**Hand-over note after the visit to the hotel group**

The group's night staff spend hours carrying water, towels and parcels to rooms. They want a hotel delivery robot with two bays and a touchscreen. It drives itself from the lobby to the room door, lifts included. Plan for 2,400 a year.

**Goods**
- 10 kg in each bay, 20 kg in all. Each bay takes a parcel 260 wide, 320 deep and 200 mm high.
- Two guests share a trip, and each may reach only their own goods.
- A bay opens within 4 s. The door may not press a hand with more than 50 N.
- A locked bay resists a 500 N pull, also without power.
- A 0.25 litre spill stays in the bay.

**Building**
- At most 460 wide, 550 long and 1,150 mm high, and 60 kg empty. It turns on the spot in a 700 mm passage.
- 1 m/s on carpet and polished stone, ramps of 7 degrees, sills of 12 mm.
- It must never drive down a stair.
- An emergency stop halts it within 0.5 m from full speed. Luggage must not set it off.
- One person can push a dead robot out of a lift.

**Power and service**
- 8 hours of normal rounds on a charge, and full again in 4 hours.
- It uses the docks already installed: two level contacts, 95 and 125 mm above the floor, 29.2 V and 6 A.
- The hotel's technician changes the battery with hand tools while the robot stands on its wheels.

**Cost and our side**
- Parts and labour should stay under €2,300 a robot.
- We are a sheet-metal and assembly firm without a welding bay. Outside tooling must pay for itself within two years.

## Design

## What a full trip asks of the wheels

At the brief's limits the robot weighs 60 + 20 = 80 kg. A 7 degree ramp pulls it back with 80 × 9.81 × sin 7° = 96 N. With 2% rolling resistance the wheels must push 111 N. On 140 mm wheels that is 111 × 0.07 / 2 = 3.9 N m each.

## Two bays within 460 mm

Two 260 mm parcels side by side need 520 mm before any wall. One behind the other they need 640 mm of length. So the bays are stacked in a tower 414 mm wide, each with an opening of about 297 × 232 mm.

The drive axle sits 20 mm from the middle of the base, with a caster at each corner. The farthest corner then sweeps a circle of 598 mm. Drive wheels at one end would save two casters, but an axle 150 mm off the middle sweeps 827 mm.

## Doors that guard each other's bay

A hinged door would swing about 300 mm into the passage, toward the guest. I let the doors slide in front of each other instead. The upper one drops 280 mm over the lower, and the lower one rises 280 mm behind the upper. No height is spent on parking them, and an open door covers the other guest's bay.

Each PC-ABS door is bonded and staked to a 3 mm steel yoke, whose arms reach back to two miniature rails. A drive on one side only would rack it, since the carriages are 35 mm long and the rails 346 mm apart. One worm gear motor therefore turns two half shafts and two belts. Its 0.65 N m on a pitch radius of 11.5 mm gives 57 N, against a door that I estimate at 16 N. At 96 mm/s the way takes 2.9 s. A friction coupling on each shaft slips at 0.55 N m, so a dead door yields to 2 × 0.55 / 0.0115 = 96 N.

A spring throws one 8 mm bolt through both yokes where the shut doors overlap. Power only withdraws it, so a dead robot stays locked.

## Drive wheels that stay on the floor

With six wheels on a rigid base, the foot of a ramp leaves the middle pair hanging. Backing up, the casters touch 174 and 170 mm from the axle, so the gap is 174 × 170 / 344 × tan 7° = 10.6 mm. Each drive wheel therefore slides on two 12 mm rods, 13 mm down and 16 mm up.

Two springs press it down with 2 × 1.5 × (90 − 56) = 102 N, and the module adds about 38 N. With 140 N on each wheel, the ramp asks a friction of 111 / 280 = 0.40.

The motors are bought 5.5 inch hub units, rated 5 N m. Only 82 mm lie between a wheel and the battery, too little for a geared motor of this power in line with the axle. The hub motor also saves a gearbox, a coupling and outside bearings, which helps the cost.

## Stopping without pitching

Each hub has a spring-applied brake of 4 N m. Holding 80 kg on the ramp takes 96 × 0.07 / 2 = 3.4 N m. In an emergency the pair brakes with 2 × 4 / 0.07 = 114 N. After 0.05 s of delay the robot stops in 0.05 + 80 / (2 × 114) = 0.40 m. The stop contact also cuts the servo driver's power stage, without software, so that a driver that hangs can't push on against the brakes. Stronger brakes are no gain: I estimate that 120 N begins to lift the trailing casters of an empty robot. A margin of 120 − 114 = 6 N is too small for an estimate: the force must be measured, and the ballast named below should raise it.

To push a dead robot, someone holds a button in the rear panel at hand height. A small reserve battery feeds it: 21.6 V × 0.7 Ah = 15 Wh for two brakes of 7 W, about an hour. The stop button stands on the tower's top, 1.03 m up, within a collar as high as its head. Low in the front, 158 mm above the floor, it would be out of many people's reach, and a suitcase's corner could press it.

## A frame without a weld

The base is a 3 mm steel tray and top plate, held apart by four hexagonal aluminium columns. Two steel channels carry the tower through a waist 168 mm long. The tower has four slotted aluminium posts, with aluminium plates at the sides, the back, the top and between the bays. The sheets are laser-cut and bent, with pressed-in nuts, so they need no dedicated tools and no welder. The frame's steel bends keep an inside radius of 2 or 3 mm. The wheel carriers are sawn from one extrusion, which serves both sides.

The open slot in front of the waist, in the direction of travel, gives the scanner 180 + 2 × 32 = 244 degrees of view.

## Skins worth a mould

The tower's corners have a radius of 72 mm and run into an arched top, which a press brake can't form. Vacuum-formed skins have cheap tools, but each would need its openings trimmed and its bosses glued on. At 2,400 a year I expect moulding to win, but its payback isn't shown yet. Walls are 3 mm with about 1 degree of draft. One liner mould serves both bays.

Each liner's floor falls 1 degree inward. Over 355 mm that is 6.2 mm, and ½ × 355 × 6.2 × 300 gives 0.33 litres, or about 0.3 with the rounded corners.

## Seeing an edge in time

Two floor sensors look 0.65 m ahead of the leading casters. The driver brakes with 100 N, so 80 kg stop from 1 m/s in 0.1 + 0.4 = 0.50 m. Backing is limited to 0.2 m/s. There, two downward sensors sit 57 mm ahead of the casters, and with 0.1 s of delay the robot needs 20 + 16 = 36 mm. At 0.3 m/s it would need 30 + 36 = 66 mm.

## Wiring, assembly and the battery's way out

A power trunk and a signal trunk rise through the waist and up the back of the tower. Nothing is wired on a moving door. The wheel leads have slack for the suspension.

The base is built first, then the tower on its deck. The two are joined, and doors, liners, back plate and covers follow. The battery goes in from the rear under the finished tower, before the base shells, and comes out the same way: six shell screws, two nuts on the charging leads, two plugs and two strap screws. The servo driver hangs beside that path. A floor hatch would need no shell removed, but it would cut the tray's floor in two, which is little wider than the battery.

## Check against the note

Four changes named below are not yet in the model that follows: a bolt for each door, ballast with casters further apart, a higher or narrower collar round the stop button, and a slower creep down a ramp. Stairs, emergency stop, door locks and tipping hold up its release.

**Size:** met, 414 × 485 × 1,029 mm over the charging strips and the stop button's collar. **Turning:** met, 598 mm. **Mass:** about 50 kg by estimate, to be weighed.

**Payload and parcel:** the openings and depth fit; 10 kg in each bay is to be tested. **Spill:** 0.3 litres calculated on the level, to be tested. Down a ramp the doors lead and the floor tips 7 − 1 = 6 degrees toward them, so the test must include the 18 mm lip and its sponge seal at that angle.

**Lifts:** the computer has a lift radio; riding the hotel's lifts is to be tested. **Speed:** met on stone, 820 / 360 × π × 0.14 = 1.0 m/s; on carpet to be tested, laden. **Ramp:** met for torque and brakes; grip on polished stone is to be tested.

**Sills:** to be tested. At 12 mm the 63 mm casters ask 1.27 times their load as push, so a laden robot needs a run-up. From rest it takes only about 7 mm laden, and less on a slippery floor. If stopped there, it must back off for a run-up. Whether there is always room for one, as in a lift, is to be asked of the hotel; if not, it needs larger casters. The test must include backing over a sill at 0.2 m/s.

**Stairs:** to be tested; the margin when backing is 57 − 36 = 21 mm. Just after a reversal the casters still trail the other way, only 13 mm behind the sensors' line, so the robot creeps at 0.05 m/s until they have swung round, and needs 5 + 1 = 6 mm. Down a ramp the driver has only 100 − 96 = 4 N to spare, so at an edge the brakes stop it there, from 0.1 m/s: 10 + 22 = 32 mm, or 5 + 6 = 11 mm from the creep. Of 13 mm that leaves too little for a weak brake, so the creep down a ramp must be made slower, by a sum with the brakes' least torque.

**Emergency stop:** 0.40 m calculated. That asks a friction of 114 / 280 = 0.41, to be tested on polished stone. If the servo driver hung and only the relay cut it off, the robot would need an estimated 0.60 m. The driver's power stage may push on for 0.5 − 0.35 = 0.15 s at most; its safe torque off input cuts it within 0.05 s, which the test must include. Down a ramp only 114 − 96 = 18 N is left, so there it backs at 0.1 m/s, and stops in about 0.03 m. **Luggage:** not met yet. The button is clear of rolling suitcases, and a flat side laid on its collar can't press it, but a soft bag or a corner set down on the roof could. So the collar must become higher or narrower, as far as a palm still reaches the button, and then be tested with luggage.

**Door time:** met, 0.1 s for the bolt + 2.9 s = 3.0 s. **Hand force:** the controller reverses at 45 N, to be tested.

**Own goods only, and 500 N:** the bolt sees 500 × 21.5 / 50.3 = 214 MPa; the whole lock path is to be tested. Missed while one bay is open: the bolt is then drawn, and either door yields at about 96 N. Each door must get its own bolt; a place for the upper one's, clear of the raised lower door, is still to be found.

**Pushing it dead:** met on a level floor, with 80 × 9.81 × 0.02 = 16 N, while the button is held and the stop button is out; the gap at a lift's door is to be tested.

**Running time:** to be tested. At an estimated mean of 60 W a new battery gives 512 / 60 = 8.5 h, and 6.8 h at 80% capacity. 24 Ah would then give 6.8 × 24 / 20 = 8.2 h, too close for an estimate, and charge for over 4 h: may an old battery top up between rounds? **Charging:** 20 / 6 = 3.3 h plus the final taper, to be tested. **Dock:** met, strips at 95 and 125 mm. **Battery change:** met.

**Cost:** not costed. The hub motors, the shared liner and carrier, and the bolted sheet frame serve it. Before moulds are ordered, a priced parts list and mould quotes must show the €2,300 and a payback within 2 × 2,400 = 4,800 robots.

One more weakness: with the wheels braked, about 43 N at the screen would tip an empty robot onto two casters. Parked on the level, the motors therefore hold with only 30 N, and a harder push rolls it away. Low ballast and casters further apart must steady it, with the droop at a ramp's foot checked anew. But at 60 kg and 550 mm, with the casters 344 + 65 = 409 mm apart, two still lift at about (589 − 280) × 0.409 / 2 = 63 N, 1 m up. A leaning guest can push harder, so a label on the roof behind the screen forbids leaning, and the risk that is left has to be judged before release.

design.py (build123d, millimetres) builds the pieces and their assembly, and ends with product, the parts list, where each made piece names the folder of its shop programs. Its other words: bodies: what moves as one, the first standing still; joins: how the copies of a body hold; joints: a tree, each at 0 in the pose drawn; stops: copies that meet at the end of a range; couples: gears, screws, belts and cables; rolls: how it runs on the floor; springs: their two ends; cables: drawn only; order: each copy with the way it comes from, and how far; show: about six seconds of the product at work; along: threaded on before the wire is fixed; bends: pressed aside as the other moves; carries: the load of its use; yearly: how many are made in a year; spec: the ratings, loads, sizes and flows of such a product; drives: what moves each axis; tools: tool points with their payload. Part 1 of 5:

FILE: design.py
"""Two-bay hotel delivery robot. The doors face -y; it cruises toward +y, scanner first."""
import math
from functools import cache

from build123d import *


SIDES = (1, -1)  # right, left
UP, DOWN, FRONT, REAR = (0, 0, 1), (0, 0, -1), (0, -1, 0), (0, 1, 0)
ON_FLOOR = (Align.CENTER, Align.CENTER, Align.MIN)
HANGING = (Align.CENTER, Align.CENTER, Align.MAX)
FAR = 400  # beyond the outline on every side

# Outline in plan: four corner arcs joined by bulging sides and ends
CORNER_X, CORNER_Y, CORNER_R = 130, 166, 72
SIDE_BULGE, END_BULGE = 5, 2
HALF_W = CORNER_X + CORNER_R + SIDE_BULGE
HALF_D = CORNER_Y + CORNER_R + END_BULGE
WALL = 3  # of all mouldings
DRAFT = 1  # on walls
RIM_DRAFT = 0.6  # on rims, ledges and ribs
RIM_SLOPE = math.tan(math.radians(RIM_DRAFT))
INSIDE_R, ROOT_R = WALL / 2, 0.8  # where walls meet; at the roots of ribs and bosses
SHUT_OFF = 3  # the lean of edges along which cavity and core shut on each other
SHUT_SLOPE = math.tan(math.radians(SHUT_OFF))
SEAM = 0.5
CREASE_Y = 32

# Base shells and sill
SKIRT_Z, SHOULDER_R = 33, 6
FRONT_LEDGE_Z, REAR_LEDGE_Z = 225, 203
WAIST_FRONT, WAIST_REAR, WAIST_Z = -120, 48, 238
SILL_FRONT_Z, SILL_Z, SILL_R = 251, 274, 4
LIP_W, LIP_Y = 92, -210
SIDE_SCREW_Y, SIDE_SCREW_Z, FLAT_HEAD_D = 18, (68, 215), 8.96  # each side of the seam; ISO 10642 M4
WAIST_SCREW_X, WAIST_SCREW_Z = 110, 231
MASK_DEPTH, MASK_Z, MASK_HALF, MASK_R = 1.2, 106, 34, 25  # the V-shaped recess in the front
LIGHT_Z, LIGHT_H, LIGHT_X, LIGHT_END_Y, LIGHT_SLANT = 160, 22, 80, -174, 13
LENS_T, LENS_LEDGE = 1.6, 3
LENS_GATE_X, GATE_POCKET = 126, (5, 0.5)  # wide, deep
LAMP_X, LAMP_Y, LAMP_SIZE, LAMP_HOLES = 132, -207, (100, 44), ((-28, -17), (28, -17))
WINDOW_Z, WINDOW_W, WINDOW_H, WINDOW_T = 203, 55, 22, 2
RANGER_Y, RANGER_PITCH = -226, 76
BADGE_X, BADGE_Z, BADGE_W, BADGE_H = 155, 48, 38, 15
STRIP_Z, STRIP_SIZE, STRIP_PITCH, STRIP_Y = (95, 125), (100, 14, 4), 70, HALF_D + 0.5
PORT_Y, PORT_Z, PORT_SIZE, PORT_PITCH = -19, 256, (9, 18), 34
PORT_SCREW_X, PORT_SCREW_PITCH, PORT_SEAT_Z = -188, 104, 249
POWER_Y, POWER_Z, POWER_D, POWER_SEAT_X = 84, 255, 16, 204.8
SILL_BOSSES = [(s * 150, y) for y in (-185, 197) for s in SIDES]
DAM_Y, DAM_H, WEEP_D, WEEP_HOLES = -205, 13, 6, [(s * 110, -220) for s in SIDES]  # the gutter in the sill's front

# Tower shells
JAMB_Y, PANEL_END_Y = -168, 168
LEDGE_Z, SLOT_Z = 283, 323
DOOR_STEPS = {"lower": (10, 2), "upper": (0, 0)}  # each door's inset from the outline, and how much further back it stands
LOWER_DOOR_Z, UPPER_DOOR_Z = (285, 645), (571, 943)
DOOR_EDGE_Y = JAMB_Y - 2
CATCH_X, CATCH_W, CATCH_DEPTH, CATCH_PLAY = (-105, 0, 105), 30, 9, 1.2  # the tabs on the doors' closing edges
CAP_Z, CAP_FRONT_Z, CAP_STEP_Y = 925, 945, (-221, -199)
ROOF_FRONT_Z, ROOF_REAR_Z, RIDGE_Y, RIDGE_Z, RIDGE_R = 985, 981, 25, 1011, 300
BEVEL_X, BEVEL_Z, BEVEL_R, CAP_EDGE_R = 142, 980, 60, 5
SCREEN_Y, SCREEN_SIZE, GLASS_T = -110, (252, 162), 1.5
SCREEN_VIEW, SCREEN_BODY = (217, 136), (230, 142, 8)  # 10.1 inch
MIC_Y, MIC_Z, MIC_D, MIC_HOLE = 32, 953, 10, 8
STOP_AT, STOP_HEAD_D, STOP_HOLE, STOP_TRAVEL = (110, 19, 1008), 30, 22.3, 4  # the stop button's seat, on the roof's crest
STOP_COLLAR, STOP_GAP = (50, 2.5, 21), 16  # inside, thick, and high over the seat; width of its gaps
LABEL_Y, LABEL_SIZE = 110, (110, 40, 0.5)
CAP_PINS, CAP_SCREWS, CAP_PROPS = ([(s * x, y) for s in SIDES] for x, y in ((140, -185), (140, 213), (85, -8)))  # bosses on the head plate
CAP_SLIDE, CAP_PIN_SINK = 9, 2.7  # the pins' way in their keyholes; depth of their inserts
PANEL_TAB_Y, PANEL_TAB_X, PANEL_TAB_W, PANEL_TONGUES = (-100, 85), 194, 36, ((-149, -100), (108, 149))
FRAME_Y, FRAME_X, FRAME_R, FRAME_JAMB_X = -215, 182, 58, 191.5
FRAME_SCREW_X, FRAME_FOOT, FOOT_W = 80, (60, -168), 18
SEAL_Z, SEAL_SECTION, SEAL_LAP = (345, 580), (13, 1.5), 6  # the brush in each slot, and its lap on the jamb
BAY_Z, BAY_SIZE, BAY_R = (418, 796), (317, 264), 22  # over the liner's mouth
BAY_MOUTH_Y, BAY_DEPTH, BAY_DRAFT, BAY_PEG_X, BAY_PEG_D = -194, 358, 1, 62, 10
BAY_TILT, BAY_LIP = 2, 18  # the floor falls 1 degree inward, behind a lip; it holds 0.3 litres of a spill
SPIGOT_END_Y, BAY_SEAL, BAY_SEAL_GAP = -178, (10, 3), 2  # the sponge tape round the spigot, and what it is squeezed to
HAND_SENSOR = (20, 22, 13)
REST_SIZE, REST_Y = (240, 9, 12), (-150, 14)  # two rubber strips under each liner: one on edge, one flat
REAR_SCREWS = [(s * 155, z) for z in (320, 600, 890) for s in SIDES]

# Chassis
STEEL_T, BEND_R, RELIEF = 3, 3, 4
TRAY_Z, TRAY_HALF_L, TRAY_HALF_W = SKIRT_Z + WALL, 230, 68
FLOOR_Z = TRAY_Z + STEEL_T
EDGE_BREAK = 0.25  # on the cut edges under the tray
WING_Y, WING_X, OUTRIGGER = (116, 202), 160, (200.5, 88)
WHEEL_WELL, AXLE_WAY = ((138, 194.5), 156), (108, 54)  # x from and to, length; inner end, width
CLIFF_X, CLIFF_Y, CLIFF_D, CLIFF_L, CLIFF_EAR = 166, -207, 12, 22, 22  # outside the track of the casters that lead when it backs
EARTH_AT = (-45, -138)  # of the wire that trails on the floor
P_CLIPS, LEAD_CLIP, TRUNK_CLIP = {6: (1.2, 10, 11, 16, 4), 16: (1.4, 12, 16, 22, 5)}, (98, 126), (-70, 350)  # by bundle: band, width, to the screw, to the end, thread; places
CASTER_X, CASTER_Y, CASTER_D, CASTER_W, CASTER_TREAD = 131, 172, 63, 56, 16
CASTER_H, CASTER_TRAIL, CASTER_HEX = 78, 22, (17, 8)
COLUMN_AF, COLUMN_THREAD_L = 22, 18
PLATE_Z, PLATE_X, PLATE_Y, PLATE_FLANGE = 189, 196, (-198, 222), (280, 28)
PLATE_TOP = PLATE_Z + STEEL_T
SWITCH_PANEL, SWITCH_FLANGE, SWITCH_WINDOW = (88, 225, 164), (44, 50), (36, 40)  # middle of its face; wide, high
SWITCH_CUT_OUT, SWITCH_DEPTH = (22.2, 30.2), 30
RESERVE_AT, RESERVE_SIZE, RESERVE_PITCH, RESERVE_EAR_T = (-85, -20), (35, 66, 49), 76, 3  # the battery that frees the brakes
BEAM_L, BEAM_FLANGE, BEAM_FOOT_X, BEAM_HEAD_X = 336, 32, (-152, -40, 40, 152), (-125, -70, 70, 125)
BEAM_Y, BEAM_SCREW_IN = (WAIST_FRONT + WALL + 1.5, WAIST_REAR - WALL - 1.5), 18  # outer faces of the webs; screws in from there
CABLE_WAY, CABLE_WAY_AT = (60, 18), (62, 54)  # in the beams' webs
STAY_X, STAY_W, STAY_FOOT_W, STAY_SCREWS = 203.8, 54, 15, ((180, 0), (164, 0))
CABLE_HOLE, PLATE_CABLE_HOLES = 30, [(s * 84, -36) for s in SIDES]
BATTERY_SIZE, BATTERY_PLAY = (122, 244, 140), 1  # its play under the lips and between the prongs
BATTERY_END, BATTERY_TOP = BATTERY_SIZE[1] / 2, FLOOR_Z + BATTERY_SIZE[2]
STRAP_W, STRAP_T, STRAP_LIP, STRAP_PRONG, STRAP_SLOT = 50, 2, 30, 22, (8, 5.8)  # lip and prongs reach so far past the battery's end
LUG_X, LUG_Y, LUG_Z, LUG_SIZE = 90, WING_Y[1] + STEEL_T + BEND_R, 96, (20, 26)  # on the rear wings, for the strap's screws; wide, high
BATTERY_STOP_FOOT, BATTERY_STOP_SCREWS = 24, [(s * 15, -138) for s in SIDES]
EAR_Z, EAR_SIZE, EAR_FLARE = 80, (24, 24), 15  # the battery stop's ears: high, deep
PAD_SIZE, PAD_T, PAD_Z, PAD_RIM = (100, 20, 6), 4, 98, 2  # free; squeezed; its middle; the strap's rim round it
DRIVER_AT, DRIVER_SIZE, DRIVER_HOLES, DRIVER_PLUGS = (-126, 120), (118, 74, 34), (104, 50), (33, -33, 11, -11)  # it hangs under the top plate
POWER_BOARD_Y, POWER_BOARD_SIZE, POWER_BOARD_HOLES = -190, (120, 76), (100, 66)
BOARD_T, STANDOFF_L = 1.6, 10
LIDAR_Y, LIDAR_D, LIDAR_BASE_H, LIDAR_HEAD, LIDAR_HOLES = 178, 74, 15, (52, 26), 45
LIDAR_THREAD_L, LIDAR_SLOT = 7, 24

# Drive wheels and suspension
WHEEL_D, WHEEL_W, TRACK, RIM_D = 140, 44, 330, 116
AXLE_Y = 20  # both pairs of trailing casters then carry alike
AXLE_Z, AXLE_D, AXLE_FLATS, AXLE_END_X = WHEEL_D / 2, 15, 13, 112
BRAKE_D, BRAKE_L = 84, 16
# The body stands on its four casters. Each drive wheel slides on two rods, and two springs of 1.5 N/mm and its own weight press it down with 140 N;
# they are soft, so that it keeps 115 N while the leading casters stand on a 15 mm sill.
DROOP, BUMP = 13, 16  # the foot of a 7 degree ramp takes 10.5, a bar under the wheel 15
ROD_X, ROD_PITCH, ROD_D, ROD_THREAD_L = 124, 100, 12, 14
CARRIER_X, CARRIER_Z, CARRIER_T, CARRIER_H, CARRIER_FACE = 131, 64, 20, 69, 56  # middle and underside of its web; width of the face for the axle's collar
CARRIER_TOP, LOBE_D, LOBE_CORE = CARRIER_Z + CARRIER_H, 30, 14
BUSHING_D, BUSHING_L, BUSHING_SEAT = 21, 57, 21.03  # linear ball bushing LM12LUU
SPRING_D, SPRING_WIRE, SPRING_COILS, SPRING_FREE, SPRING_L = 19, 1.8, 14, 90, PLATE_Z - CARRIER_TOP
CLAMP_HOLES, CLAMP_SIZE, CLAMP_THREAD_L = 32, (CARRIER_T, 48, 8), 16
AXLE_SLOT = (AXLE_D + 0.1, AXLE_Z + AXLE_FLATS / 2 - CARRIER_Z)
LEAD_IN = 0.5
BUMP_STOP, BUMP_STOP_AT, REBOUND_STOP = (25, SPRING_L - BUMP), (129, 0), (24, CARRIER_Z - FLOOR_Z - DROOP)  # across, high

# Tower frame
ALU_T, DECK_T, DECK_INSET, DECK_FRONT_Y = 3, 4, 7, -214
POST, POST_X, POST_Y, POST_THREAD_L = 20, 183, (-10, 170), 16
POST_SLOT, POST_LIP, POST_GROOVE, POST_CORE, SLOT_NUT_L = 6.2, 1.8, 11, 8, 12  # 20 x 20 profile, slot 6
SHELF_Z, HEAD_Z, FLANGE_H = 652, 940, 24  # the shelf's top, the head plate's underside
HEAD_TOP = HEAD_Z + ALU_T
SIDE_X = POST_X - POST / 2  # outer face of the drive plates
BACK_Y = POST_Y[1] + POST / 2  # inner face of the back plate
POST_SCREW_Z, BACK_SCREW_Z = (310, 600, 900), (345, 625, 865)
SIDE_FRONT_Y, TAB_Y, TAB_W = -164, -130, 20  # the drive plate's front edge and its tabs
HOOK_L, HOOK_H, HOOK_PLAY = 8, 10, 0.3  # the nose of its lower tab reaches forward under the deck, and holds the tower's front down
HALL_SIZE, HALL_SCREW = (12, 26, 5), 12
SHELF_BACK_X = 60
SHELF_SCREW_Y, SHELF_SCREW_Z, HEAD_SCREW_Z = (25, 80, 135), SHELF_Z - 15, HEAD_Z + 16
TRUNK_HOLE, HEAD_CABLE_HOLES, BACK_PLATE_Z = (-70, 203), [(s * 70, 203) for s in SIDES], (280, 920)
LEAD_WINDOW, LEAD_WINDOW_Z = (200, 44), 598  # in the back plate
CONTROL_Z, CONTROL_SIZE, CONTROL_HOLES = 705, (160, 100), (150, 90)
CAMERA_Z, CAMERA_TILT, CAMERA_SIZE, CAMERA_PITCH = (350, 862), 30, (90, 25, 25), 45
CAMERA_UP, CAMERA_FOOT, CAMERA_WINDOW, PANE_Y = 24, [(s * 30, -17) for s in SIDES], (112, 52), 235
LOOKOUT_X, LOOKOUT_Z, LOOKOUT_TILT, LOOKOUT_TOE = 106, 400, 35, 9  # two floor sensors look ahead, and out past the casters' track
LOOKOUT_SIZE, LOOKOUT_UP, LOOKOUT_PITCH, LOOKOUT_FOOT, LOOKOUT_PANE_Y = (35, 21, 13), 20, 22, [(s * 11, -14) for s in SIDES], 235.5
RELEASE_AT, RELEASE_CUP_D = (112, 235, 870), 26  # the seat of the brake release button, at hand height
SPEAKER_X, SPEAKER_Z, SPEAKER_SIZE, SPEAKER_PITCH = 115, 780, (70, 32, 20), 82
COMPUTER_Y, COMPUTER_SIZE, COMPUTER_HOLES = 72, (146, 102), (138, 94)

# Door drives
DOOR_TRAVEL = 280
IDLER_SLACK, IDLER_TAKE_UP, IDLER_WINDOW = 8, 3, (13, 24)  # the idler's way in, to slip the belt on, and out; its room in the deck
YOKE_T, YOKE_H, YOKE_R, YOKE_GAP, SPACER_T = 3, 50, {"lower": 61, "upper": 66}, 1, 8
STAKES, STAKE_D, STAKE_HOLE, STAKE_HEAD = [(x, z) for x in (-104, -40, 40, 104) for z in (-16, 16)], 4, 4.2, 7
GLIDE_SIZE = (30, 20, 1)
RAIL_L, RAIL_PITCH, RAIL_H, CARRIAGE_L, CARRIAGE_HOLES, CARRIAGE_THREAD_L = 315, 25, 13, 35, (15, 20), 3.5  # miniature rail 12
BELT_PITCH, BELT_W, BELT_CENTRES, PULLEY_TEETH = 3, 6, 336, 24  # HTD 3M
PITCH_R = PULLEY_TEETH * BELT_PITCH / (2 * math.pi)
BELT_BACK, BELT_LAND, BELT_TOOTH = 0.8, 0.4, 1.1
PULLEY_X, PULLEY_FACE, PULLEY_FLANGE, PULLEY_HUB, PULLEY_HUB_D = SIDE_X + 1.5, BELT_W + 1.3, 1.2, 7.5, 16
BELT_X = PULLEY_X + PULLEY_FLANGE + PULLEY_FACE / 2
PULLEY_L = PULLEY_FACE + 2 * PULLEY_FLANGE + PULLEY_HUB
SHAFT_D, SHAFT_FLAT, SHAFT_X, SHAFT_FLAT_L, MOTOR_SHAFT_L = 8, 7, (48.5, 191.5), 12, 63
GEARBOX, GEARBOX_END, GEARBOX_HOLES = (58, 40, 33), 18, ((-35, -15), (-35, 15), (13, -15), (13, 15))
COUPLING_X, COUPLING_D, COUPLING_L, COUPLING_SCREWS = 20, 25, 40, (6, 34)
RAIL_AHEAD, CLAMP_AWAY = 38, 27  # rail ahead of its shaft; belt clamp from its shaft when shut
BELT_CLAMP_L, BELT_CLAMP_H, BELT_CLAMP_HOLES, MAGNET_AT = 24, 12, (-5.5, 6), 13
BUFFER_D, BUFFER_H, IDLER_L, DOOR_BEARING, BEARING_SEAT = 10, 12, 12, (8, 16, 5), 15.99
BELT_TEETH = 2 * BELT_CENTRES // BELT_PITCH + PULLEY_TEETH
DOORS = {"lower": (-110, 585, 1), "upper": (-42, 624, -1)}  # shaft y, shaft z, the way it opens
UPPER_YOKE_Z = SLOT_Z + 2 + DOOR_TRAVEL + YOKE_H / 2
BRACKET_Y, BRACKET_SCREWS = (-202, 4), [(35, y) for y in (-188, -100, -12)]
LOCK_Y, LOCK_Z, LOCK_SIZE, LOCK_NOSE, LOCK_HOLES = -205, 620, (29, 52, 26), (14, 6), (12, 42)  # one bolt passes through both doors where they overlap
BOLT_D, BOLT_TIP_Y, BOLT_THROW, BOLT_HOLE = 8, -235.5, 18, 11
STRIKE_D, STRIKE_DROP = 13, 1  # the bolt's hole in each yoke lies low, since the lock sinks with the laden shelf

# Sockets on the boards, from each board's middle
POWER_SOCKETS = {"battery": (41, 22), "drive": (41, -22), "charge": (53, 0), "reserve": (-20, 32), "battery bus": (-34, 32), "drive bus": (-55, 19), "trunk power": (-54, 1.5),
                 "trunk signal": (-44, -4), "left lamp": (-28.5, -32), "ranger": (-19, -32), "right lamp": (-9.5, -32), "right cliff": (0, -32), "left cliff": (-38, -32)}
CONTROL_SOCKETS = {"trunk power": (80, -30), "trunk signal": (80, -2), "button": (80, 21), "stop": (-66, 50), "computer": (30, 50), "lower motor": (33, -50), "upper motor": (14, -50),
                   "switch 1": (-38, -50), "switch 2": (-27, -50), "switch 3": (-16, -50), "switch 4": (-5, -50), "lower hand": (-52, -50), "upper hand": (-52, 50),
                   "lock": (52, -50), "release": (-80, 24), "right floor": (-80, -8), "left floor": (-80, 8)}
FUSE_PEG = ((19, 23), 2.4)
COMPUTER_SOCKETS, ANTENNA_SOCKETS = (-50, -30, -10, 10, 30, 50), (-66, 57, 66)

# Holes for screws. Machine screws and set screws are bought with a nylon locking patch.
CLEAR = {3: 3.4, 4: 4.5, 5: 5.5, 6: 6.6, 10: 10.5}
PILOT = {2.9: 2.3, 4.2: 3.3}
PITCH = {3: 0.5, 4: 0.7, 5: 0.8, 6: 1, 10: 1.5}
NUT_HOLE, NUT_D = {4: 5.4, 5: 6.4}, {4: 7.9, 5: 8.7}  # self-clinching nuts, for M4 and M5 in 3 mm sheet
STANDOFF_HOLE, INSERT_HOLE, TERMINAL_T = 4.2, 5, 0.8
SCREW_HEADS = {("ISO4762", 3): (5.5, 3, 2.5), ("ISO7380", 3): (5.7, 1.65, 2), ("ISO7380", 4): (7.6, 2.2, 2.5), ("ISO7380", 5): (9.5, 2.75, 3), ("ISO7380", 6): (10.5, 3.3, 4),
               ("TAPPING", 2.9): (5.5, 2.4, 3), ("TAPPING", 4.2): (8, 3.5, 4.4)}  # across, high, key


# ---------------------------------------------------------------- shared shapes

def along(point, way):
    """The place of a round part at point, with its z axis along way."""
    return Plane(point, z_dir=way).location


def outboard(side, x, y, z):
    """A place on one side: z outward, x down."""
    return Plane((side * x, y, z), x_dir=DOWN, z_dir=(side, 0, 0)).location


def on_back(x, y, z):
    """A place that faces the rear: z toward +y, y up."""
    return Plane((x, y, z), x_dir=(-1, 0, 0), z_dir=REAR).location


def grid(size, centre=(0, 0)):
    return [(centre[0] + i * size[0] / 2, centre[1] + j * size[1] / 2) for j in SIDES for i in SIDES]


def at_z(points, z):
    return [(x, y, z) for x, y in points]


def side_x(y, inset=0):
    """Half the width of the outline at y."""
    radius = (CORNER_Y ** 2 + SIDE_BULGE ** 2) / (2 * SIDE_BULGE) + CORNER_R - inset
    return HALF_W - inset - radius + math.sqrt(radius ** 2 - y ** 2)


def end_y(x, inset=0):
    """Half the depth of the outline at x."""
    radius = (CORNER_X ** 2 + END_BULGE ** 2) / (2 * END_BULGE) + CORNER_R - inset
    return HALF_D - inset - radius + math.sqrt(radius ** 2 - x ** 2)


@cache
def plan(inset=0, crease=False):
    """crease: the sides run straight into the middle seam, which gives the base shells their draft."""
    r = CORNER_R - inset
    side, end = 2 * math.atan(SIDE_BULGE / CORNER_Y), math.pi / 2 - 2 * math.atan(END_BULGE / CORNER_X)
    (ax, ay), (mx, my), (bx, by) = [(CORNER_X + r * math.cos(a), CORNER_Y + r * math.sin(a)) for a in (side, math.pi / 4, end)]
    with BuildSketch() as outline:
        with BuildLine():
            for i in SIDES:
                if crease:
                    x = side_x(CREASE_Y, inset)
                    Polyline((i * x, -CREASE_Y), (i * (x + CREASE_Y * RIM_SLOPE), 0), (i * x, CREASE_Y))
                    for j in SIDES:
                        ThreePointArc((i * x, j * CREASE_Y), (i * side_x(ay / 2, inset), j * ay / 2), (i * ax, j * ay))
                else:
                    ThreePointArc((i * ax, -ay), (i * (HALF_W - inset), 0), (i * ax, ay))
                ThreePointArc((-bx, i * by), (0, i * (HALF_D - inset)), (bx, i * by))
                for j in SIDES:
                    ThreePointArc((i * ax, j * ay), (i * mx, j * my), (i * bx, j * by))
        make_face()
    return outline.sketch


def prism(inset, z0, z1, taper=0, crease=False):
    """The outline, inset, from z0 to z1; with a taper it narrows toward z1."""
    with BuildPart() as body:
        extrude(plan(inset, crease).moved(Location((0, 0, z0))), amount=abs(z1 - z0), dir=UP if z1 > z0 else DOWN, taper=taper)
    return body.part


def block(xs, ys, zs):
    (x0, x1), (y0, y1), (z0, z1) = sorted(xs), sorted(ys), sorted(zs)
    return Solid.make_box(x1 - x0, y1 - y0, z1 - z0, Plane((x0, y0, z0)))


def across(points, xs=(-FAR, FAR)):
    """A side view (y, z), drawn out from one x to another."""
    return Solid.extrude(Face(Wire.make_polygon([(xs[0], y, z) for y, z in points])), (xs[1] - xs[0], 0, 0))


def lengthwise(points, ys):
    """A front view (x, z), drawn out from one y to another."""
    return Solid.extrude(Face(Wire.make_polygon([(x, ys[0], z) for x, z in points])), (0, ys[1] - ys[0], 0))


def upright(points, zs):
    """A plan (x, y), drawn out from one z to another."""
    return Solid.extrude(Face(Wire.make_polygon([(x, y, zs[0]) for x, y in points])), (0, 0, zs[1] - zs[0]))


def peg(point, way, d, length, taper=0):
    """A pin, boss or hole from point along way; with a taper it widens along way."""
    plane = Plane(point, z_dir=way)
    if taper:
        return Solid.make_cone(d / 2, d / 2 + length * math.tan(math.radians(taper)), length, plane)
    return Solid.make_cylinder(d / 2, length, plane)


def turned(outline):
    """A round part from its half section (r, z)."""
    with BuildPart() as part:
        with BuildSketch(Plane.XZ):
            Polygon(*outline, align=None)
        revolve(axis=Axis.Z)
    return part.part


def pad(point, way, size, radius, length, taper=0):
    """A rounded rectangle on an end face, drawn along way (FRONT or REAR); with a taper it narrows."""
    with BuildPart() as body:
        with BuildSketch(Plane(point, x_dir=(1, 0, 0), z_dir=way)):
            SlotOverall(*size) if radius == size[1] / 2 else RectangleRounded(*size, radius)
        extrude(amount=length, taper=taper)
    return body.part


def cove(corner, ways, r):
    """Rounds an inside corner that runs across. corner, and the ways in which its two walls leave it, are (y, z)."""
    corner, (a, b) = Vector(corner), [Vector(way).normalized() * 2 * r for way in ways]
    with BuildPart() as filling:
        with BuildSketch(Plane.YZ):
            with BuildLine():
                FilletPolyline(corner + a, corner, corner + b, radius=r)
                Polyline(corner + b, corner - (a + b) / 10, corner + a)
            make_face()
        extrude(amount=FAR, both=True)
    return filling.part


def roots(part, wall):
    """The edges along which the ribs and bosses of part stand on the surface of the body wall."""
    skin = wall.shell()
    on, off = [], []
    for face in part.faces():
        (on if all(skin.distance_to(e @ 0.5) < 0.001 for e in face.edges()) else off).extend(face.edges())
    return [e for e in on if e in off]


def drill(points, way, d, depth=20):
    """Holes through a sheet, centred on its face."""
    add([peg(Vector(p) - Vector(way) * depth / 2, way, d, depth) for p in points], mode=Mode.SUBTRACT)


def flange(corner, out, up, width, height, t=ALU_T, r=BEND_R):
    """Folds a flange on the sheet being built. corner: the middle of its sharp outer edge; height: over all."""
    plane = Plane(corner, x_dir=out, z_dir=Vector(out).cross(Vector(up)))
    with BuildSketch(plane) as notch:
        Polygon((-r - t, -1), (FAR / 8, -1), (FAR / 8, t + 1), (-r - t, t + 1), align=None)
    with BuildSketch(plane) as relief:
        Polygon((-r - 1.5 * t, -1), (FAR / 8, -1), (FAR / 8, t + 1), (-r - 1.5 * t, t + 1), align=None)
    with BuildSketch(plane) as section:
        with BuildLine():
            Polyline((0, r + t), (0, height), (-t, height), (-t, r + t))
            RadiusArc((-t, r + t), (-r - t, t), r)
            Line((-r - t, t), (-r - t, 0))
            RadiusArc((-r - t, 0), (0, r + t), -r - t)
        make_face()
    extrude(notch.sketch, amount=width / 2, both=True, mode=Mode.SUBTRACT)
    for s in SIDES:
        extrude(relief.sketch.moved(Location(plane.z_dir * s * width / 2)), amount=RELIEF, dir=plane.z_dir * s, mode=Mode.SUBTRACT)
    extrude(section.sketch, amount=width / 2, both=True)


def strip(plane, points, t, r):
    """The section of a bent strip whose middle line runs through points; r: the inner radius."""
    with BuildSketch(plane) as section:
        with BuildLine():
            FilletPolyline(*points, radius=r + t / 2)
        trace(line_width=t)
    return section.sketch


# ---------------------------------------------------------------- base shells

def waist_y(end):
    return WAIST_REAR if end > 0 else WAIST_FRONT


def base_body(end, inset, z0=0, z1=FAR):
    """Half of the base (end: -1 front, 1 rear): skirt, ledge under the slot, and waist."""
    top, waist = (REAR_LEDGE_Z if end > 0 else FRONT_LEDGE_Z) - inset, waist_y(end)
    with BuildPart() as body:
        add(prism(inset, z0, z1))
        split(bisect_by=Plane((0, waist, top), z_dir=(0, end * RIM_SLOPE, 1)), keep=Keep.BOTTOM)
        fillet(body.faces().sort_by(Axis.Z)[-1].edges(), SHOULDER_R - inset)
        add(block((-FAR, FAR), (waist - end * inset, end * FAR), (z0, z1)), mode=Mode.INTERSECT)
        add(prism(inset, z0, z1, crease=True) & block((-FAR, FAR), (waist - end * inset, end * SEAM / 2), (z0, z1)))
        add(cove((waist - end * inset, top + inset * RIM_SLOPE), ((0, 1), (end, -RIM_SLOPE)), INSIDE_R + inset) & prism(SHOULDER_R + 1, z0, z1))
    return body.part


def base_bounds(end):
    """Between the skirt's rim and the waist's, both drafted."""
    waist, seam = waist_y(end) - end * WALL, end * SEAM / 2
    return across([(end * FAR, SKIRT_Z), (end * HALF_D, SKIRT_Z), (seam, SKIRT_Z + HALF_D * RIM_SLOPE), (seam, WAIST_Z - abs(waist) * RIM_SLOPE),
                   (waist, WAIST_Z), (end * FAR, WAIST_Z)])


def base_lip():
    """The front shell's lip, which slides under the chassis tray and rises to meet its edge."""
    plan_view = upright([(-LIP_W / 2 - 2, 1.5 - HALF_D), (LIP_W / 2 + 2, 1.5 - HALF_D), (LIP_W / 2, LIP_Y), (-LIP_W / 2, LIP_Y)], (SKIRT_Z - 1, FAR))
    return plan_view.split(Plane((0, -TRAY_HALF_L, TRAY_Z), z_dir=(0, RIM_SLOPE, 1)), Keep.BOTTOM)


def waist_pads(end):
    """Pads that bear on the waist beam."""
    return [peg((s * WAIST_SCREW_X, BEAM_Y[end > 0], WAIST_SCREW_Z), (0, end, 0), 10, 2) for s in SIDES]


def fork_slot(at, way):
    """A slot for an upright M4 screw that opens along y."""
    x, y, z = at
    r, run, flare = CLEAR[4] / 2, way * 16, 16 * SHUT_SLOPE
    with BuildPart() as slot:
        with BuildSketch(Plane.XY.offset(z)):
            with BuildLine():
                ThreePointArc((x - r, y), (x, y - way * r), (x + r, y))
                Polyline((x + r, y), (x + r + flare, y + run), (x - r - flare, y + run), (x - r, y))
            make_face()
        extrude(amount=2 * WALL, both=True)
    return slot.part


def light_zone(side, margin=0):
    """The slanted bar round one front corner."""
    z0, z1, slant = LIGHT_Z + margin, LIGHT_Z + LIGHT_H - margin, LIGHT_SLANT / LIGHT_H
    x0, y1, lean = LIGHT_X + margin * (1 + slant), LIGHT_END_Y - 2 * margin, (HALF_D + LIGHT_END_Y) * RIM_SLOPE
    front = lengthwise([(side * x0, z0), (side * FAR, z0), (side * FAR, z1), (side * (x0 + slant * (z1 - z0)), z1)], (-FAR, 0))
    return front & across([(-HALF_D - 1, z0), (y1 - LIGHT_SLANT, z0 + lean), (y1, z1 - lean), (-HALF_D - 1, z1)])


def gate_pocket(side):
    """In the lower edge of a light bar's rebate: it takes the vestige of the bar's gate"""
    wide, deep = GATE_POCKET
    return block((side * (LENS_GATE_X - wide / 2), side * (LENS_GATE_X + wide / 2)), (-FAR, 0), (LIGHT_Z - deep, LIGHT_Z + 1)) & layer(-1, LENS_T)


def mask_zone(margin=0):
    """The V in the front and the band over the lights."""
    top = LIGHT_Z + LIGHT_H + 2 - margin
    half = [(MASK_HALF + margin, MASK_Z - margin), (LIGHT_X + LIGHT_SLANT - 3 + margin, top), (FAR, top), (FAR, FAR)]
    with BuildPart() as zone:
        add(lengthwise(half + [(-x, z) for x, z in half[::-1]], (-FAR, LIGHT_END_Y + margin)))
        fillet(zone.edges().filter_by(Axis.Y).group_by(Axis.Z)[0], MASK_R + margin)
    return zone.part


def layer(inset0, inset1):
    """What lies between two insets of the outline, over the height of the base."""
    return prism(inset0, 0, FAR) - prism(inset1, 0, FAR)


def lamp_place(side):
    """A lamp board, its lit side toward the front."""
    return Plane((side * LAMP_X, LAMP_Y + BOARD_T, LIGHT_Z + LIGHT_H / 2), x_dir=(1, 0, 0), z_dir=FRONT).location


def side_screw_holes(side, end):
    """Countersunk, so that the heads can't scratch a wall."""
    r, clear = FLAT_HEAD_D / 2, CLEAR[4] / 2
    hole = turned([(0, -WALL - 1), (clear, -WALL - 1), (clear, clear - r), (r, 0), (r, 15), (0, 15)])
    return [outboard(side, HALF_W, end * SIDE_SCREW_Y, z) * hole for z in SIDE_SCREW_Z]


WAIST_SCREWS = [(s * WAIST_SCREW_X, waist_y(e), WAIST_SCREW_Z) for e in (-1, 1) for s in SIDES]
WINDOW_SEAT_Y = -HALF_D + MASK_DEPTH + WINDOW_T


@cache
def front_skin():
    """The outside of the front shell, with its recesses and openings."""
    with BuildPart() as skin:
        add(base_body(-1, 0))
        add(mask_zone() & layer(-1, MASK_DEPTH), mode=Mode.SUBTRACT)
        for s in SIDES:
            add(light_zone(s) & layer(-1, LENS_T), mode=Mode.SUBTRACT)
            add(light_zone(s, LENS_LEDGE) & layer(-1, WALL), mode=Mode.SUBTRACT)
            add(gate_pocket(s), mode=Mode.SUBTRACT)
        add(pad((0, WINDOW_SEAT_Y, WINDOW_Z), FRONT, (WINDOW_W, WINDOW_H), WINDOW_H / 2, 5), mode=Mode.SUBTRACT)
        add(pad((0, WINDOW_SEAT_Y + WALL, WINDOW_Z), FRONT, (WINDOW_W - 5, WINDOW_H - 5), WINDOW_H / 2 - 2.5, 5), mode=Mode.SUBTRACT)
        add(pad((BADGE_X, -HALF_D, BADGE_Z), REAR, (BADGE_W, BADGE_H), BADGE_H / 2, 30) & layer(-1, 0.6), mode=Mode.SUBTRACT)  # seat of the maker's label
        add([peg(p, REAR, CLEAR[4], BEAM_Y[0] - WAIST_FRONT) for p in WAIST_SCREWS[:2]], mode=Mode.SUBTRACT)
    return skin.part


@cache
def make_base_front_shell():
    bosses = [(tuple((lamp_place(s) * Location((x, y, BOARD_T))).position), -LAMP_Y) for s in SIDES for x, y in LAMP_HOLES]
    bosses += [((s * RANGER_PITCH / 2, RANGER_Y, WINDOW_Z), -RANGER_Y) for s in SIDES]
    with BuildPart() as room:
        add(base_body(-1, WALL))
        add(mask_zone(WALL) & layer(1, WALL + MASK_DEPTH), mode=Mode.SUBTRACT)
        add(pad((0, WINDOW_SEAT_Y + WALL, WINDOW_Z), FRONT, (WINDOW_W + 6, WINDOW_H + 6), WINDOW_H / 2 + 3, 4), mode=Mode.SUBTRACT)
        add(base_lip(), mode=Mode.SUBTRACT)
        fillet(room.edges(Select.NEW), INSIDE_R)
        add(waist_pads(-1), mode=Mode.SUBTRACT)
        add([peg(p, FRONT, 6, HALF_D - y, RIM_DRAFT) for p, y in bosses], mode=Mode.SUBTRACT)
    with BuildPart() as shell:
        add(front_skin())
        add(room.part, mode=Mode.SUBTRACT)
        add([peg(p, FRONT, PILOT[2.9] + 0.1, 10, -RIM_DRAFT) for p, y in bosses], mode=Mode.SUBTRACT)
        add(base_bounds(-1), mode=Mode.INTERSECT)
        add([hole for s in SIDES for hole in side_screw_holes(s, -1)], mode=Mode.SUBTRACT)
    return shell.part


STRIP_STUDS = [(s * STRIP_PITCH / 2, STRIP_Y - 4, z) for z in STRIP_Z for s in SIDES]


@cache
def rear_skin():
    with BuildPart() as skin:
        add(base_body(1, 0))
        add([pad((0, STRIP_Y, z), FRONT, (STRIP_SIZE[0] + 6, STRIP_SIZE[1] + 6), STRIP_SIZE[1] / 2 + 3, 2) for z in STRIP_Z])
        add([peg(p, REAR, CLEAR[4], 2 * WALL) for p in STRIP_STUDS], mode=Mode.SUBTRACT)
        add([peg(p, FRONT, CLEAR[4], WAIST_REAR - BEAM_Y[1]) for p in WAIST_SCREWS[2:]], mode=Mode.SUBTRACT)
        add(pad((SWITCH_PANEL[0], HALF_D, SWITCH_PANEL[2]), FRONT, SWITCH_WINDOW, 6, 8, 2), mode=Mode.SUBTRACT)  # a finger reaches the main switch
    return skin.part


def lidar_opening():
    """Open toward the waist, so that the shell slides off past the lidar.."""
    r = LIDAR_D / 2 + 1
    mouth = r + LIDAR_Y * SHUT_SLOPE
    with BuildPart() as slot:
        with BuildSketch(Plane.XY.offset(REAR_LEDGE_Z - 7)):
            with BuildLine():
                ThreePointArc((-r, LIDAR_Y), (0, LIDAR_Y + r), (r, LIDAR_Y))
                Polyline((r, LIDAR_Y), (mouth, 0), (-mouth, 0), (-r, LIDAR_Y))
            make_face()
        extrude(amount=FAR, dir=UP)
    return slot.part


@cache
def make_base_rear_shell():
    with BuildPart() as room:
        add(base_body(1, WALL))
        add(waist_pads(1), mode=Mode.SUBTRACT)
        add([peg(p, REAR, 12, 2) for p in STRIP_STUDS], mode=Mode.SUBTRACT)
    with BuildPart() as shell:
        add(rear_skin())
        add(room.part, mode=Mode.SUBTRACT)
        add(base_bounds(1), mode=Mode.INTERSECT)
        add(lidar_opening(), mode=Mode.SUBTRACT)
        add([hole for s in SIDES for hole in side_screw_holes(s, 1)], mode=Mode.SUBTRACT)
    return shell.part


def light_bar(side):
    with BuildPart() as lens:
        add(layer(0, LENS_T))
        add(light_zone(side, 0.2), mode=Mode.INTERSECT)
    return lens.part


def make_right_light_bar():
    return light_bar(1)


def make_left_light_bar():
    with BuildPart() as lens:
        add(light_bar(1))
        mirror(about=Plane.YZ, mode=Mode.REPLACE)
    return lens.part


def make_sensor_window():
    with BuildPart() as pane:
        with BuildSketch():
            SlotOverall(WINDOW_W - 0.4, WINDOW_H - 0.4)
        extrude(amount=WINDOW_T)
    return pane.part


def make_charging_strip():
    with BuildPart() as bar:
        with BuildSketch():
            SlotOverall(*STRIP_SIZE[:2])
            with GridLocations(STRIP_PITCH, 1, 2, 1):
                Circle(2, mode=Mode.SUBTRACT)
        extrude(amount=STRIP_SIZE[2])
    return bar.part


# ---------------------------------------------------------------- sill

STEP_LEAN = (SILL_FRONT_Z - WAIST_Z) * math.tan(math.radians(DRAFT))


def sill_body(inset, top=SILL_Z):
    """The band under the tower: its underside is the ceiling of both slots."""
    step = WAIST_FRONT + inset
    parts = []
    for z, end in ((SILL_FRONT_Z + inset, -FAR), (WAIST_Z + inset, FAR)):
        with BuildPart() as half:
            add(prism(inset, top, z, DRAFT))
            if end < 0 or inset:
                fillet(half.faces().sort_by(Axis.Z)[0].edges(), SILL_R - inset if end < 0 else INSIDE_R)
            add(across([(step + STEP_LEAN, WAIST_Z + inset), (step - 2 * STEP_LEAN, WAIST_Z + inset + 3 * (SILL_FRONT_Z - WAIST_Z)), (end, FAR), (end, 0)]), mode=Mode.INTERSECT)
        parts.append(half.part)
    return parts[0] + parts[1] + (cove((step, SILL_FRONT_Z + inset), ((-1, 0), (STEP_LEAN, WAIST_Z - SILL_FRONT_Z)), INSIDE_R + inset) & prism(SILL_R + 1, top, WAIST_Z, DRAFT))


def sill_ports():
    """Openings of the service sockets and the power button, with the button's flat seat."""
    ports = [Solid.make_box(*PORT_SIZE, 12, Plane((-HALF_W - 6, PORT_Y + i * PORT_PITCH - PORT_SIZE[0] / 2, PORT_Z - PORT_SIZE[1] / 2), x_dir=REAR, z_dir=(1, 0, 0))) for i in (-1, 0, 1)]
    return ports + [peg((-POWER_SEAT_X + 4, POWER_Y, POWER_Z), (-1, 0, 0), POWER_D + 0.2, 12), peg((-POWER_SEAT_X, POWER_Y, POWER_Z), (-1, 0, 0), POWER_D + 3, 8)]


PORT_SCREWS = [(PORT_SCREW_X, PORT_Y + s * PORT_SCREW_PITCH / 2) for s in SIDES]


@cache
def make_sill_tray():
    deck, gutter, lean = SILL_Z - DECK_T, SILL_FRONT_Z + WALL, DAM_H * RIM_SLOPE
    with BuildPart() as room:
        add(sill_body(WALL))
        add(cove((WAIST_FRONT + WALL + STEP_LEAN, WAIST_Z + WALL), ((1, 0), (-STEP_LEAN, SILL_FRONT_Z - WAIST_Z)), INSIDE_R) & prism(2 * WALL, 0, FAR), mode=Mode.SUBTRACT)
        # A dam: what runs through the ledge's slots drips out at the front
        add(across([(DAM_Y - 1 - lean, gutter - 1), (DAM_Y + 1 + lean, gutter - 1), (DAM_Y + 1, gutter + DAM_H), (DAM_Y - 1, gutter + DAM_H)]), mode=Mode.SUBTRACT)
        for s in SIDES:
            foot = (DAM_Y + s * (1 + lean * DAM_H / (DAM_H + 1)), gutter)
            add(cove(foot, ((s, 0), (-s * lean, DAM_H + 1)), ROOT_R), mode=Mode.SUBTRACT)
    with BuildPart() as tray:
        add(sill_body(0))
        add(room.part, mode=Mode.SUBTRACT)
        add(block((-BEAM_L / 2 - 3, BEAM_L / 2 + 3), (WAIST_FRONT + WALL + 0.3, WAIST_REAR - WALL + 0.5), (WAIST_Z - 1, WAIST_Z + 2 * WALL)), mode=Mode.SUBTRACT)
        for x, y in SILL_BOSSES:
            floor = (SILL_FRONT_Z if y < 0 else WAIST_Z) + WALL
            add(peg((x, y, deck), DOWN, 8.5, deck - floor + 1, RIM_DRAFT))
            add(peg((x, y, deck), DOWN, PILOT[4.2] + 0.1, deck - floor, -RIM_DRAFT), mode=Mode.SUBTRACT)
        for x, y in PORT_SCREWS:
            add(peg((x, y, PORT_SEAT_Z), DOWN, 6, PORT_SEAT_Z - WAIST_Z - 1, RIM_DRAFT))
            add(peg((x, y, PORT_SEAT_Z), DOWN, PILOT[2.9] + 0.1, 8, -RIM_DRAFT), mode=Mode.SUBTRACT)
        drill(at_z(WEEP_HOLES, gutter), UP, WEEP_D, 3 * WALL)
        add(sill_ports(), mode=Mode.SUBTRACT)
    return tray.part


# ---------------------------------------------------------------- doors

def door_place(door):
    """y of its rails, and z of its carriages when shut."""
    y, z, way = DOORS[door]
    return y - RAIL_AHEAD, z + way * CLAMP_AWAY


def yoke_place(door):
    """Outer faces of the yoke's arms (x) and of its front (y), and its height."""
    upper = door == "upper"
    return SIDE_X + RAIL_H + upper * SPACER_T + YOKE_T, sum(DOOR_STEPS[door]) + WALL + YOKE_GAP - CORNER_Y - CORNER_R, UPPER_YOKE_Z if upper else door_place(door)[1]


def door_prism(door, deep=0):
    """All that lies inside a door's face, or deep behind it."""
    inset, back = DOOR_STEPS[door]
    return prism(inset + deep, 0, 1100).moved(Location((0, back, 0)))


def door_y(door, x):
    """A door's face at x."""
    inset, back = DOOR_STEPS[door]
    return back - end_y(x, inset)


def stake_points(door, deep):
    """On the yoke's front face, or deep behind it."""
    arm, face, z = yoke_place(door)
    return [(x, face + deep, z + v) for x, v in STAKES]


def stake_head(point, d):
    """The cone of a countersink of 90 degrees in the yoke's inner face, down to the diameter d."""
    return peg(point, FRONT, STAKE_HEAD, (STAKE_HEAD - d) / 2, -45)


def bolt_way(d, y0, y1, drop=0):
    """The room of the lock's bolt.."""
    return peg((0, y0, LOCK_Z - drop), REAR, d, y1 - y0)

def door_panel(door, side_view, catches):
    """The yoke is bedded on the ribs in elastic adhesive, and eight studs are melted flush into its countersinks.."""
    arm, face, z = yoke_place(door)
    with BuildPart() as panel:
        add(door_prism(door))
        add(door_prism(door, WALL), mode=Mode.SUBTRACT)
        add(across(side_view), mode=Mode.INTERSECT)
        add(catches)
        add([block((x - 1, x + 1), (face, face - 3.5), (z - YOKE_H / 2 + 2, z + YOKE_H / 2 - 2)) & door_prism(door, 1) for x in range(-120, 121, 16)])
        add([peg(p, FRONT, STAKE_D, YOKE_T + YOKE_GAP + 2.5) for p in stake_points(door, YOKE_T)])
        add([stake_head(p, STAKE_D) for p in stake_points(door, YOKE_T)])
        if door == "lower":  # the upper door always hides this hole
            add(bolt_way(STRIKE_D + 0.5, -HALF_D, face, STRIKE_DROP), mode=Mode.SUBTRACT)
    return panel.part


def door_tab(x):
    """Goes on from the lower door's wall into a slot in the ledge.."""
    y, z, half = door_y("lower", x), LOWER_DOOR_Z[0], CATCH_W / 2
    outline = lengthwise([(x - half, z + 1), (x - half + 2, z - CATCH_DEPTH), (x + half - 2, z - CATCH_DEPTH), (x + half, z + 1)], (y - 1, y + WALL + 1))
    return (outline & door_prism("lower")) - door_prism("lower", WALL)


TONGUE_FRONT = WALL + 0.4 + CATCH_PLAY  # behind the upper door's face


def door_tongue(x):
    """Steps back from the upper door's edge and rises behind the cap's wall.."""
    y, z, half, front, back = door_y("upper", x), UPPER_DOOR_Z[1], CATCH_W / 2, TONGUE_FRONT, TONGUE_FRONT + WALL
    top = z + CATCH_DEPTH + 1
    section = [(1.5, z - WALL - 0.4), (back, z - WALL - 0.2), (back, top - 4), (back - 0.8, top), (front + 1.2, top), (front, top - 4), (front, z - 0.2), (1.5, z - 0.2)]
    return across([(y + u, v) for u, v in section]) & upright([(x - half, y), (x + half, y), (x + half - 0.2, y + 10), (x - half + 0.2, y + 10)], (0, 1000))


@cache
def make_lower_door():
    (z0, z1), lean = LOWER_DOOR_Z, (HALF_D + DOOR_EDGE_Y) * RIM_SLOPE
    return door_panel("lower", [(-HALF_D, z0), (DOOR_EDGE_Y, z0 + lean), (DOOR_EDGE_Y, z1 - lean), (-HALF_D, z1)], [door_tab(x) for x in CATCH_X])


@cache
def make_upper_door():
    (z0, z1), lean, gap = UPPER_DOOR_Z, (HALF_D + DOOR_EDGE_Y) * RIM_SLOPE, CAP_FRONT_Z - UPPER_DOOR_Z[1]
    return door_panel("upper", [(-HALF_D - 1, z0), (DOOR_EDGE_Y, z0 + lean), (DOOR_EDGE_Y, CAP_Z - gap - lean / 2), (CAP_STEP_Y[1], CAP_Z - gap),
                                (CAP_STEP_Y[0], z1 - lean / 3), (-HALF_D - 1, z1)], [door_tongue(x) for x in CATCH_X])


def arm_holes(door):
    """(y, z) of the four screws into a carriage and the two into a belt clamp."""
    y, z = door_place(door)
    return grid(CARRIAGE_HOLES[::-1], (y, z)) + [(DOORS[door][0] - PITCH_R + v, z) for v in BELT_CLAMP_HOLES]


def yoke(door):
    """A steel band inside the door; its two arms reach back to carriages and belts, and the lock's bolt enters its middle."""
    arm, face, z = yoke_place(door)
    rail, at = door_place(door)
    x, y, tail = arm - YOKE_T / 2, face + YOKE_T / 2, DOORS[door][0] + 1
    z0, z1, half = z - YOKE_H / 2, z + YOKE_H / 2, BELT_CLAMP_L / 2
    if door == "lower":
        outline = [(-FAR, z0), (rail + 14, z0), (rail + 22, at - half), (tail, at - half), (tail, at + half), (rail + 22, at + half), (rail + 14, z1), (-FAR, z1)]
    else:
        outline = [(-FAR, z0), (JAMB_Y + 14, z0), (rail - 30, at - 15), (tail, at - 15), (tail, at + 15), (rail - 20, z1), (-FAR, z1)]
    with BuildPart() as band:
        extrude(strip(Plane.XY.offset(z - YOKE_H * 2), [(-x, 0), (-x, y), (x, y), (x, 0)], YOKE_T, YOKE_R[door] - YOKE_T), amount=4 * YOKE_H, dir=UP)
        add(across(outline), mode=Mode.INTERSECT)
        drill([(s * x, *p) for s in SIDES for p in arm_holes(door)], (1, 0, 0), CLEAR[3])
        drill(stake_points(door, 0), REAR, STAKE_HOLE)
        add(bolt_way(STRIKE_D, face, face + YOKE_T, STRIKE_DROP), mode=Mode.SUBTRACT)
        add([stake_head(p, STAKE_HOLE) for p in stake_points(door, YOKE_T)], mode=Mode.SUBTRACT)
    return band.part


def make_lower_yoke():
    return yoke("lower")


def make_upper_yoke():
    return yoke("upper")


# ---------------------------------------------------------------- tower shells

FRAME_SCREWS = [(s * FRAME_SCREW_X, FRAME_Y, z) for z in (SHELF_SCREW_Z, HEAD_SCREW_Z) for s in SIDES] + [(0, FRAME_Y, SHELF_SCREW_Z)]
FRAME_TOP_Z = HEAD_Z + FLANGE_H + 1


def frame_body(inset):
    """The wall behind the doors, with the ledge that the lower one shuts on."""
    with BuildPart() as body:
        with BuildSketch(Plane.XY.offset(LEDGE_Z - 2 * WALL)):
            RectangleRounded(2 * (FRAME_X - inset), -2 * (FRAME_Y + inset), FRAME_R - inset)
        extrude(amount=RIDGE_Z - LEDGE_Z)
        top = LEDGE_Z - inset
        add(prism(inset, WAIST_Z, FAR) & across([(-HALF_D - 1, 0), (0, 0), (0, top - JAMB_Y * RIM_SLOPE), (-HALF_D - 1, top - (HALF_D + JAMB_Y) * RIM_SLOPE)]))
        fillet(body.edges(Select.NEW).filter_by_position(Axis.Z, top - 1, FAR).filter_by_position(Axis.Y, -FAR, -1), INSIDE_R + inset)
        if inset:
            fillet(body.faces().filter_by_position(Axis.Z, top - 1, top + 1).sort_by(SortBy.AREA)[-1].edges().sort_by(Axis.Y)[0], INSIDE_R)
    return body.part


SPIGOT_SIZE = [v - 2 * WALL - 2 * BAY_SEAL_GAP - 0.4 for v in BAY_SIZE]  # under its seal
SPIGOT_R = BAY_R - WALL - BAY_SEAL_GAP


def bay_opening(z):
    """The way into a bay, over its lip."""
    low, high = z - BAY_SIZE[1] / 2 + WALL + BAY_LIP, z + SPIGOT_SIZE[1] / 2 - WALL - 2
    return pad((0, FRAME_Y - 1, (low + high) / 2), REAR, (SPIGOT_SIZE[0] - 2 * WALL - 3, high - low), SPIGOT_R - WALL, 13, DRAFT)


def bay_spigot(z):
    """A rib that the liner slips on; it drains into the liner."""
    length = SPIGOT_END_Y - FRAME_Y
    with BuildPart() as spigot:
        add(pad((0, SPIGOT_END_Y, z), FRONT, SPIGOT_SIZE, SPIGOT_R, length, -RIM_DRAFT))
        add(pad((0, SPIGOT_END_Y, z), FRONT, [v - 2 * WALL + 1.4 for v in SPIGOT_SIZE], SPIGOT_R - WALL + 0.7, length, RIM_DRAFT), mode=Mode.SUBTRACT)
    return spigot.part


def sensor_notch(z):
    """In the top of a spigot, for the hand sensor."""
    half, back = HAND_SENSOR[0] / 2 + 0.3, FRAME_Y + WALL
    return upright([(-half, back), (half, back), (half + 0.4, SPIGOT_END_Y), (-half - 0.4, SPIGOT_END_Y)], (z, z + BAY_SIZE[1] / 2))


def ledge_slot(x):
    """Takes a tab of the lower door; it flares at the top."""
    with BuildPart() as slot:
        with BuildSketch(Plane((x, door_y("lower", x) + WALL / 2, LEDGE_Z - 2))) as land:
            RectangleRounded(CATCH_W + 4, WALL + 2 * CATCH_PLAY, 1.5)
        extrude(land.sketch, amount=-WALL)
        extrude(land.sketch, amount=2, taper=-40)
    return slot.part


@cache
def frame_skin():
    with BuildPart() as skin:
        add(frame_body(0))
        add([bay_opening(z) for z in BAY_Z], mode=Mode.SUBTRACT)
        add([peg(p, REAR, CLEAR[4], WALL) for p in FRAME_SCREWS], mode=Mode.SUBTRACT)
        add(bolt_way(BOLT_HOLE, FRAME_Y, FRAME_Y + WALL), mode=Mode.SUBTRACT)
    return skin.part


def foot_plan(side, zs):
    """A foot of the bay frame narrows toward its tail."""
    x, tail = side * FRAME_FOOT[0], FRAME_FOOT[1] + 10
    half = [(FOOT_W / 2 + (FAR + tail) * SHUT_SLOPE, -FAR), (FOOT_W / 2, tail)]
    return upright([(x + u, y) for u, y in half + [(-u, y) for u, y in half[::-1]]], zs)


def frame_foot(side):
    """A drafted tongue that reaches back over the deck.."""
    with BuildPart() as foot:
        add(foot_plan(side, (SILL_Z, SILL_Z + 2 * WALL)))
        split(bisect_by=Plane((0, FRAME_FOOT[1], SILL_Z + WALL), z_dir=(0, RIM_SLOPE, 1)), keep=Keep.BOTTOM)
        add(prism(0, 0, FAR), mode=Mode.INTERSECT)
    return foot.part


def under_frame_foot(side):
    tail = FRAME_FOOT[1] + 10
    return foot_plan(side, (0, FAR)) & across([(-FAR, 0), (0, 0), (0, SILL_Z + tail * RIM_SLOPE), (-FAR, SILL_Z + (FAR + tail) * RIM_SLOPE)])


@cache
def make_bay_frame():
    back, lean = JAMB_Y + WALL, (HALF_D + JAMB_Y) * RIM_SLOPE
    edge, inside = side_x(JAMB_Y, WALL) - SEAM, frame_body(WALL)
    with BuildPart() as room:
        add(inside)
        add([bay_spigot(z) for z in BAY_Z], mode=Mode.SUBTRACT)
        fillet(roots(room.part, inside), ROOT_R)
        add([sensor_notch(z) for z in BAY_Z])
    with BuildPart() as frame:
        add(frame_skin())
        add(room.part, mode=Mode.SUBTRACT)
        add(across([(-HALF_D - 1, SILL_Z + SEAM), (back, SILL_Z + SEAM + lean), (back, FRAME_TOP_Z - lean), (-HALF_D - 1, FRAME_TOP_Z)]), mode=Mode.INTERSECT)
        for s in SIDES:
            add(block((s * edge, s * FAR), (JAMB_Y - SEAM, 0), (0, FAR)), mode=Mode.SUBTRACT)
            jamb = [(FRAME_X - 2, LEDGE_Z - 1), (edge, LEDGE_Z - 1), (edge, SLOT_Z), (FRAME_JAMB_X, SLOT_Z), (FRAME_JAMB_X, SEAL_Z[1]), (FRAME_X - 2, SEAL_Z[1])]
            add(lengthwise([(s * x, z) for x, z in jamb], (JAMB_Y, back)))
            fillet(frame.edges(Select.NEW).filter_by(Axis.Z).filter_by_position(Axis.Y, JAMB_Y - 0.1, JAMB_Y + 0.1).sort_by(SortBy.LENGTH)[-1], ROOT_R)
            add(frame_foot(s))
            add([under_frame_foot(s), fork_slot((s * FRAME_FOOT[0], FRAME_FOOT[1], SILL_Z), 1)], mode=Mode.SUBTRACT)
        add([ledge_slot(x) for x in CATCH_X], mode=Mode.SUBTRACT)
    return frame.part


def liner_body(inset):
    with BuildPart() as body:
        add(pad((0, 0, 0), REAR, [v - 2 * inset for v in BAY_SIZE], BAY_R - inset, BAY_DEPTH - inset, BAY_DRAFT))
        fillet(body.faces().sort_by(Axis.Y)[-1].edges(), INSIDE_R + WALL - inset)
    return body.part


def liner_place(z):
    return Location((0, BAY_MOUTH_Y, z), (-BAY_TILT, 0, 0))


LINER_BACK = (BACK_Y - BAY_MOUTH_Y) / math.cos(math.radians(BAY_TILT))  # along a liner's axis, to the back plate
LINER_TIP, SPRUE_D = LINER_BACK + ALU_T + 3, 4.4


@cache
def make_bay_liner():
    """A tub between the frame's spigot and the back plate, which takes its two pegs and the stub of its sprue, and stops its rib. Its origin is the middle of its mouth."""
    tip, length = LINER_TIP, LINER_TIP - BAY_DEPTH
    with BuildPart() as liner:
        add(liner_body(0))
        add(pad((0, BAY_DEPTH - 1, 0), REAR, (2 * BAY_PEG_X, 3), 1.5, LINER_BACK - BAY_DEPTH + 0.9, RIM_DRAFT))
        add([peg((s * BAY_PEG_X, tip - 2, 0), way, BAY_PEG_D, long, taper) for s in SIDES for way, long, taper in ((FRONT, length, RIM_DRAFT), (REAR, 2, -25))])
        add(peg((0, tip, 0), FRONT, SPRUE_D, length + 1, DRAFT))
        fillet(liner.faces().filter_by(Axis.Y).sort_by(SortBy.AREA)[-2].inner_wires()[0].edges(), ROOT_R)
        add(liner_body(WALL), mode=Mode.SUBTRACT)
        add([peg((s * BAY_PEG_X, tip, 0), FRONT, BAY_PEG_D - 4, length, -RIM_DRAFT) for s in SIDES], mode=Mode.SUBTRACT)
    return liner.part


PANEL_Z = (SILL_Z + SEAM, CAP_Z - SEAM)
PANEL_TABS = [(y - PANEL_TAB_W / 2, y + PANEL_TAB_W / 2) for y in PANEL_TAB_Y]


def flared(ys, zs):
    """The plan of a side panel's tab or tongue, which widens toward the wall."""
    (y0, y1), flare = ys, (FAR - PANEL_TAB_X) * SHUT_SLOPE
    return upright([(PANEL_TAB_X, y0), (FAR, y0 - flare), (FAR, y1 + flare), (PANEL_TAB_X, y1)], zs)
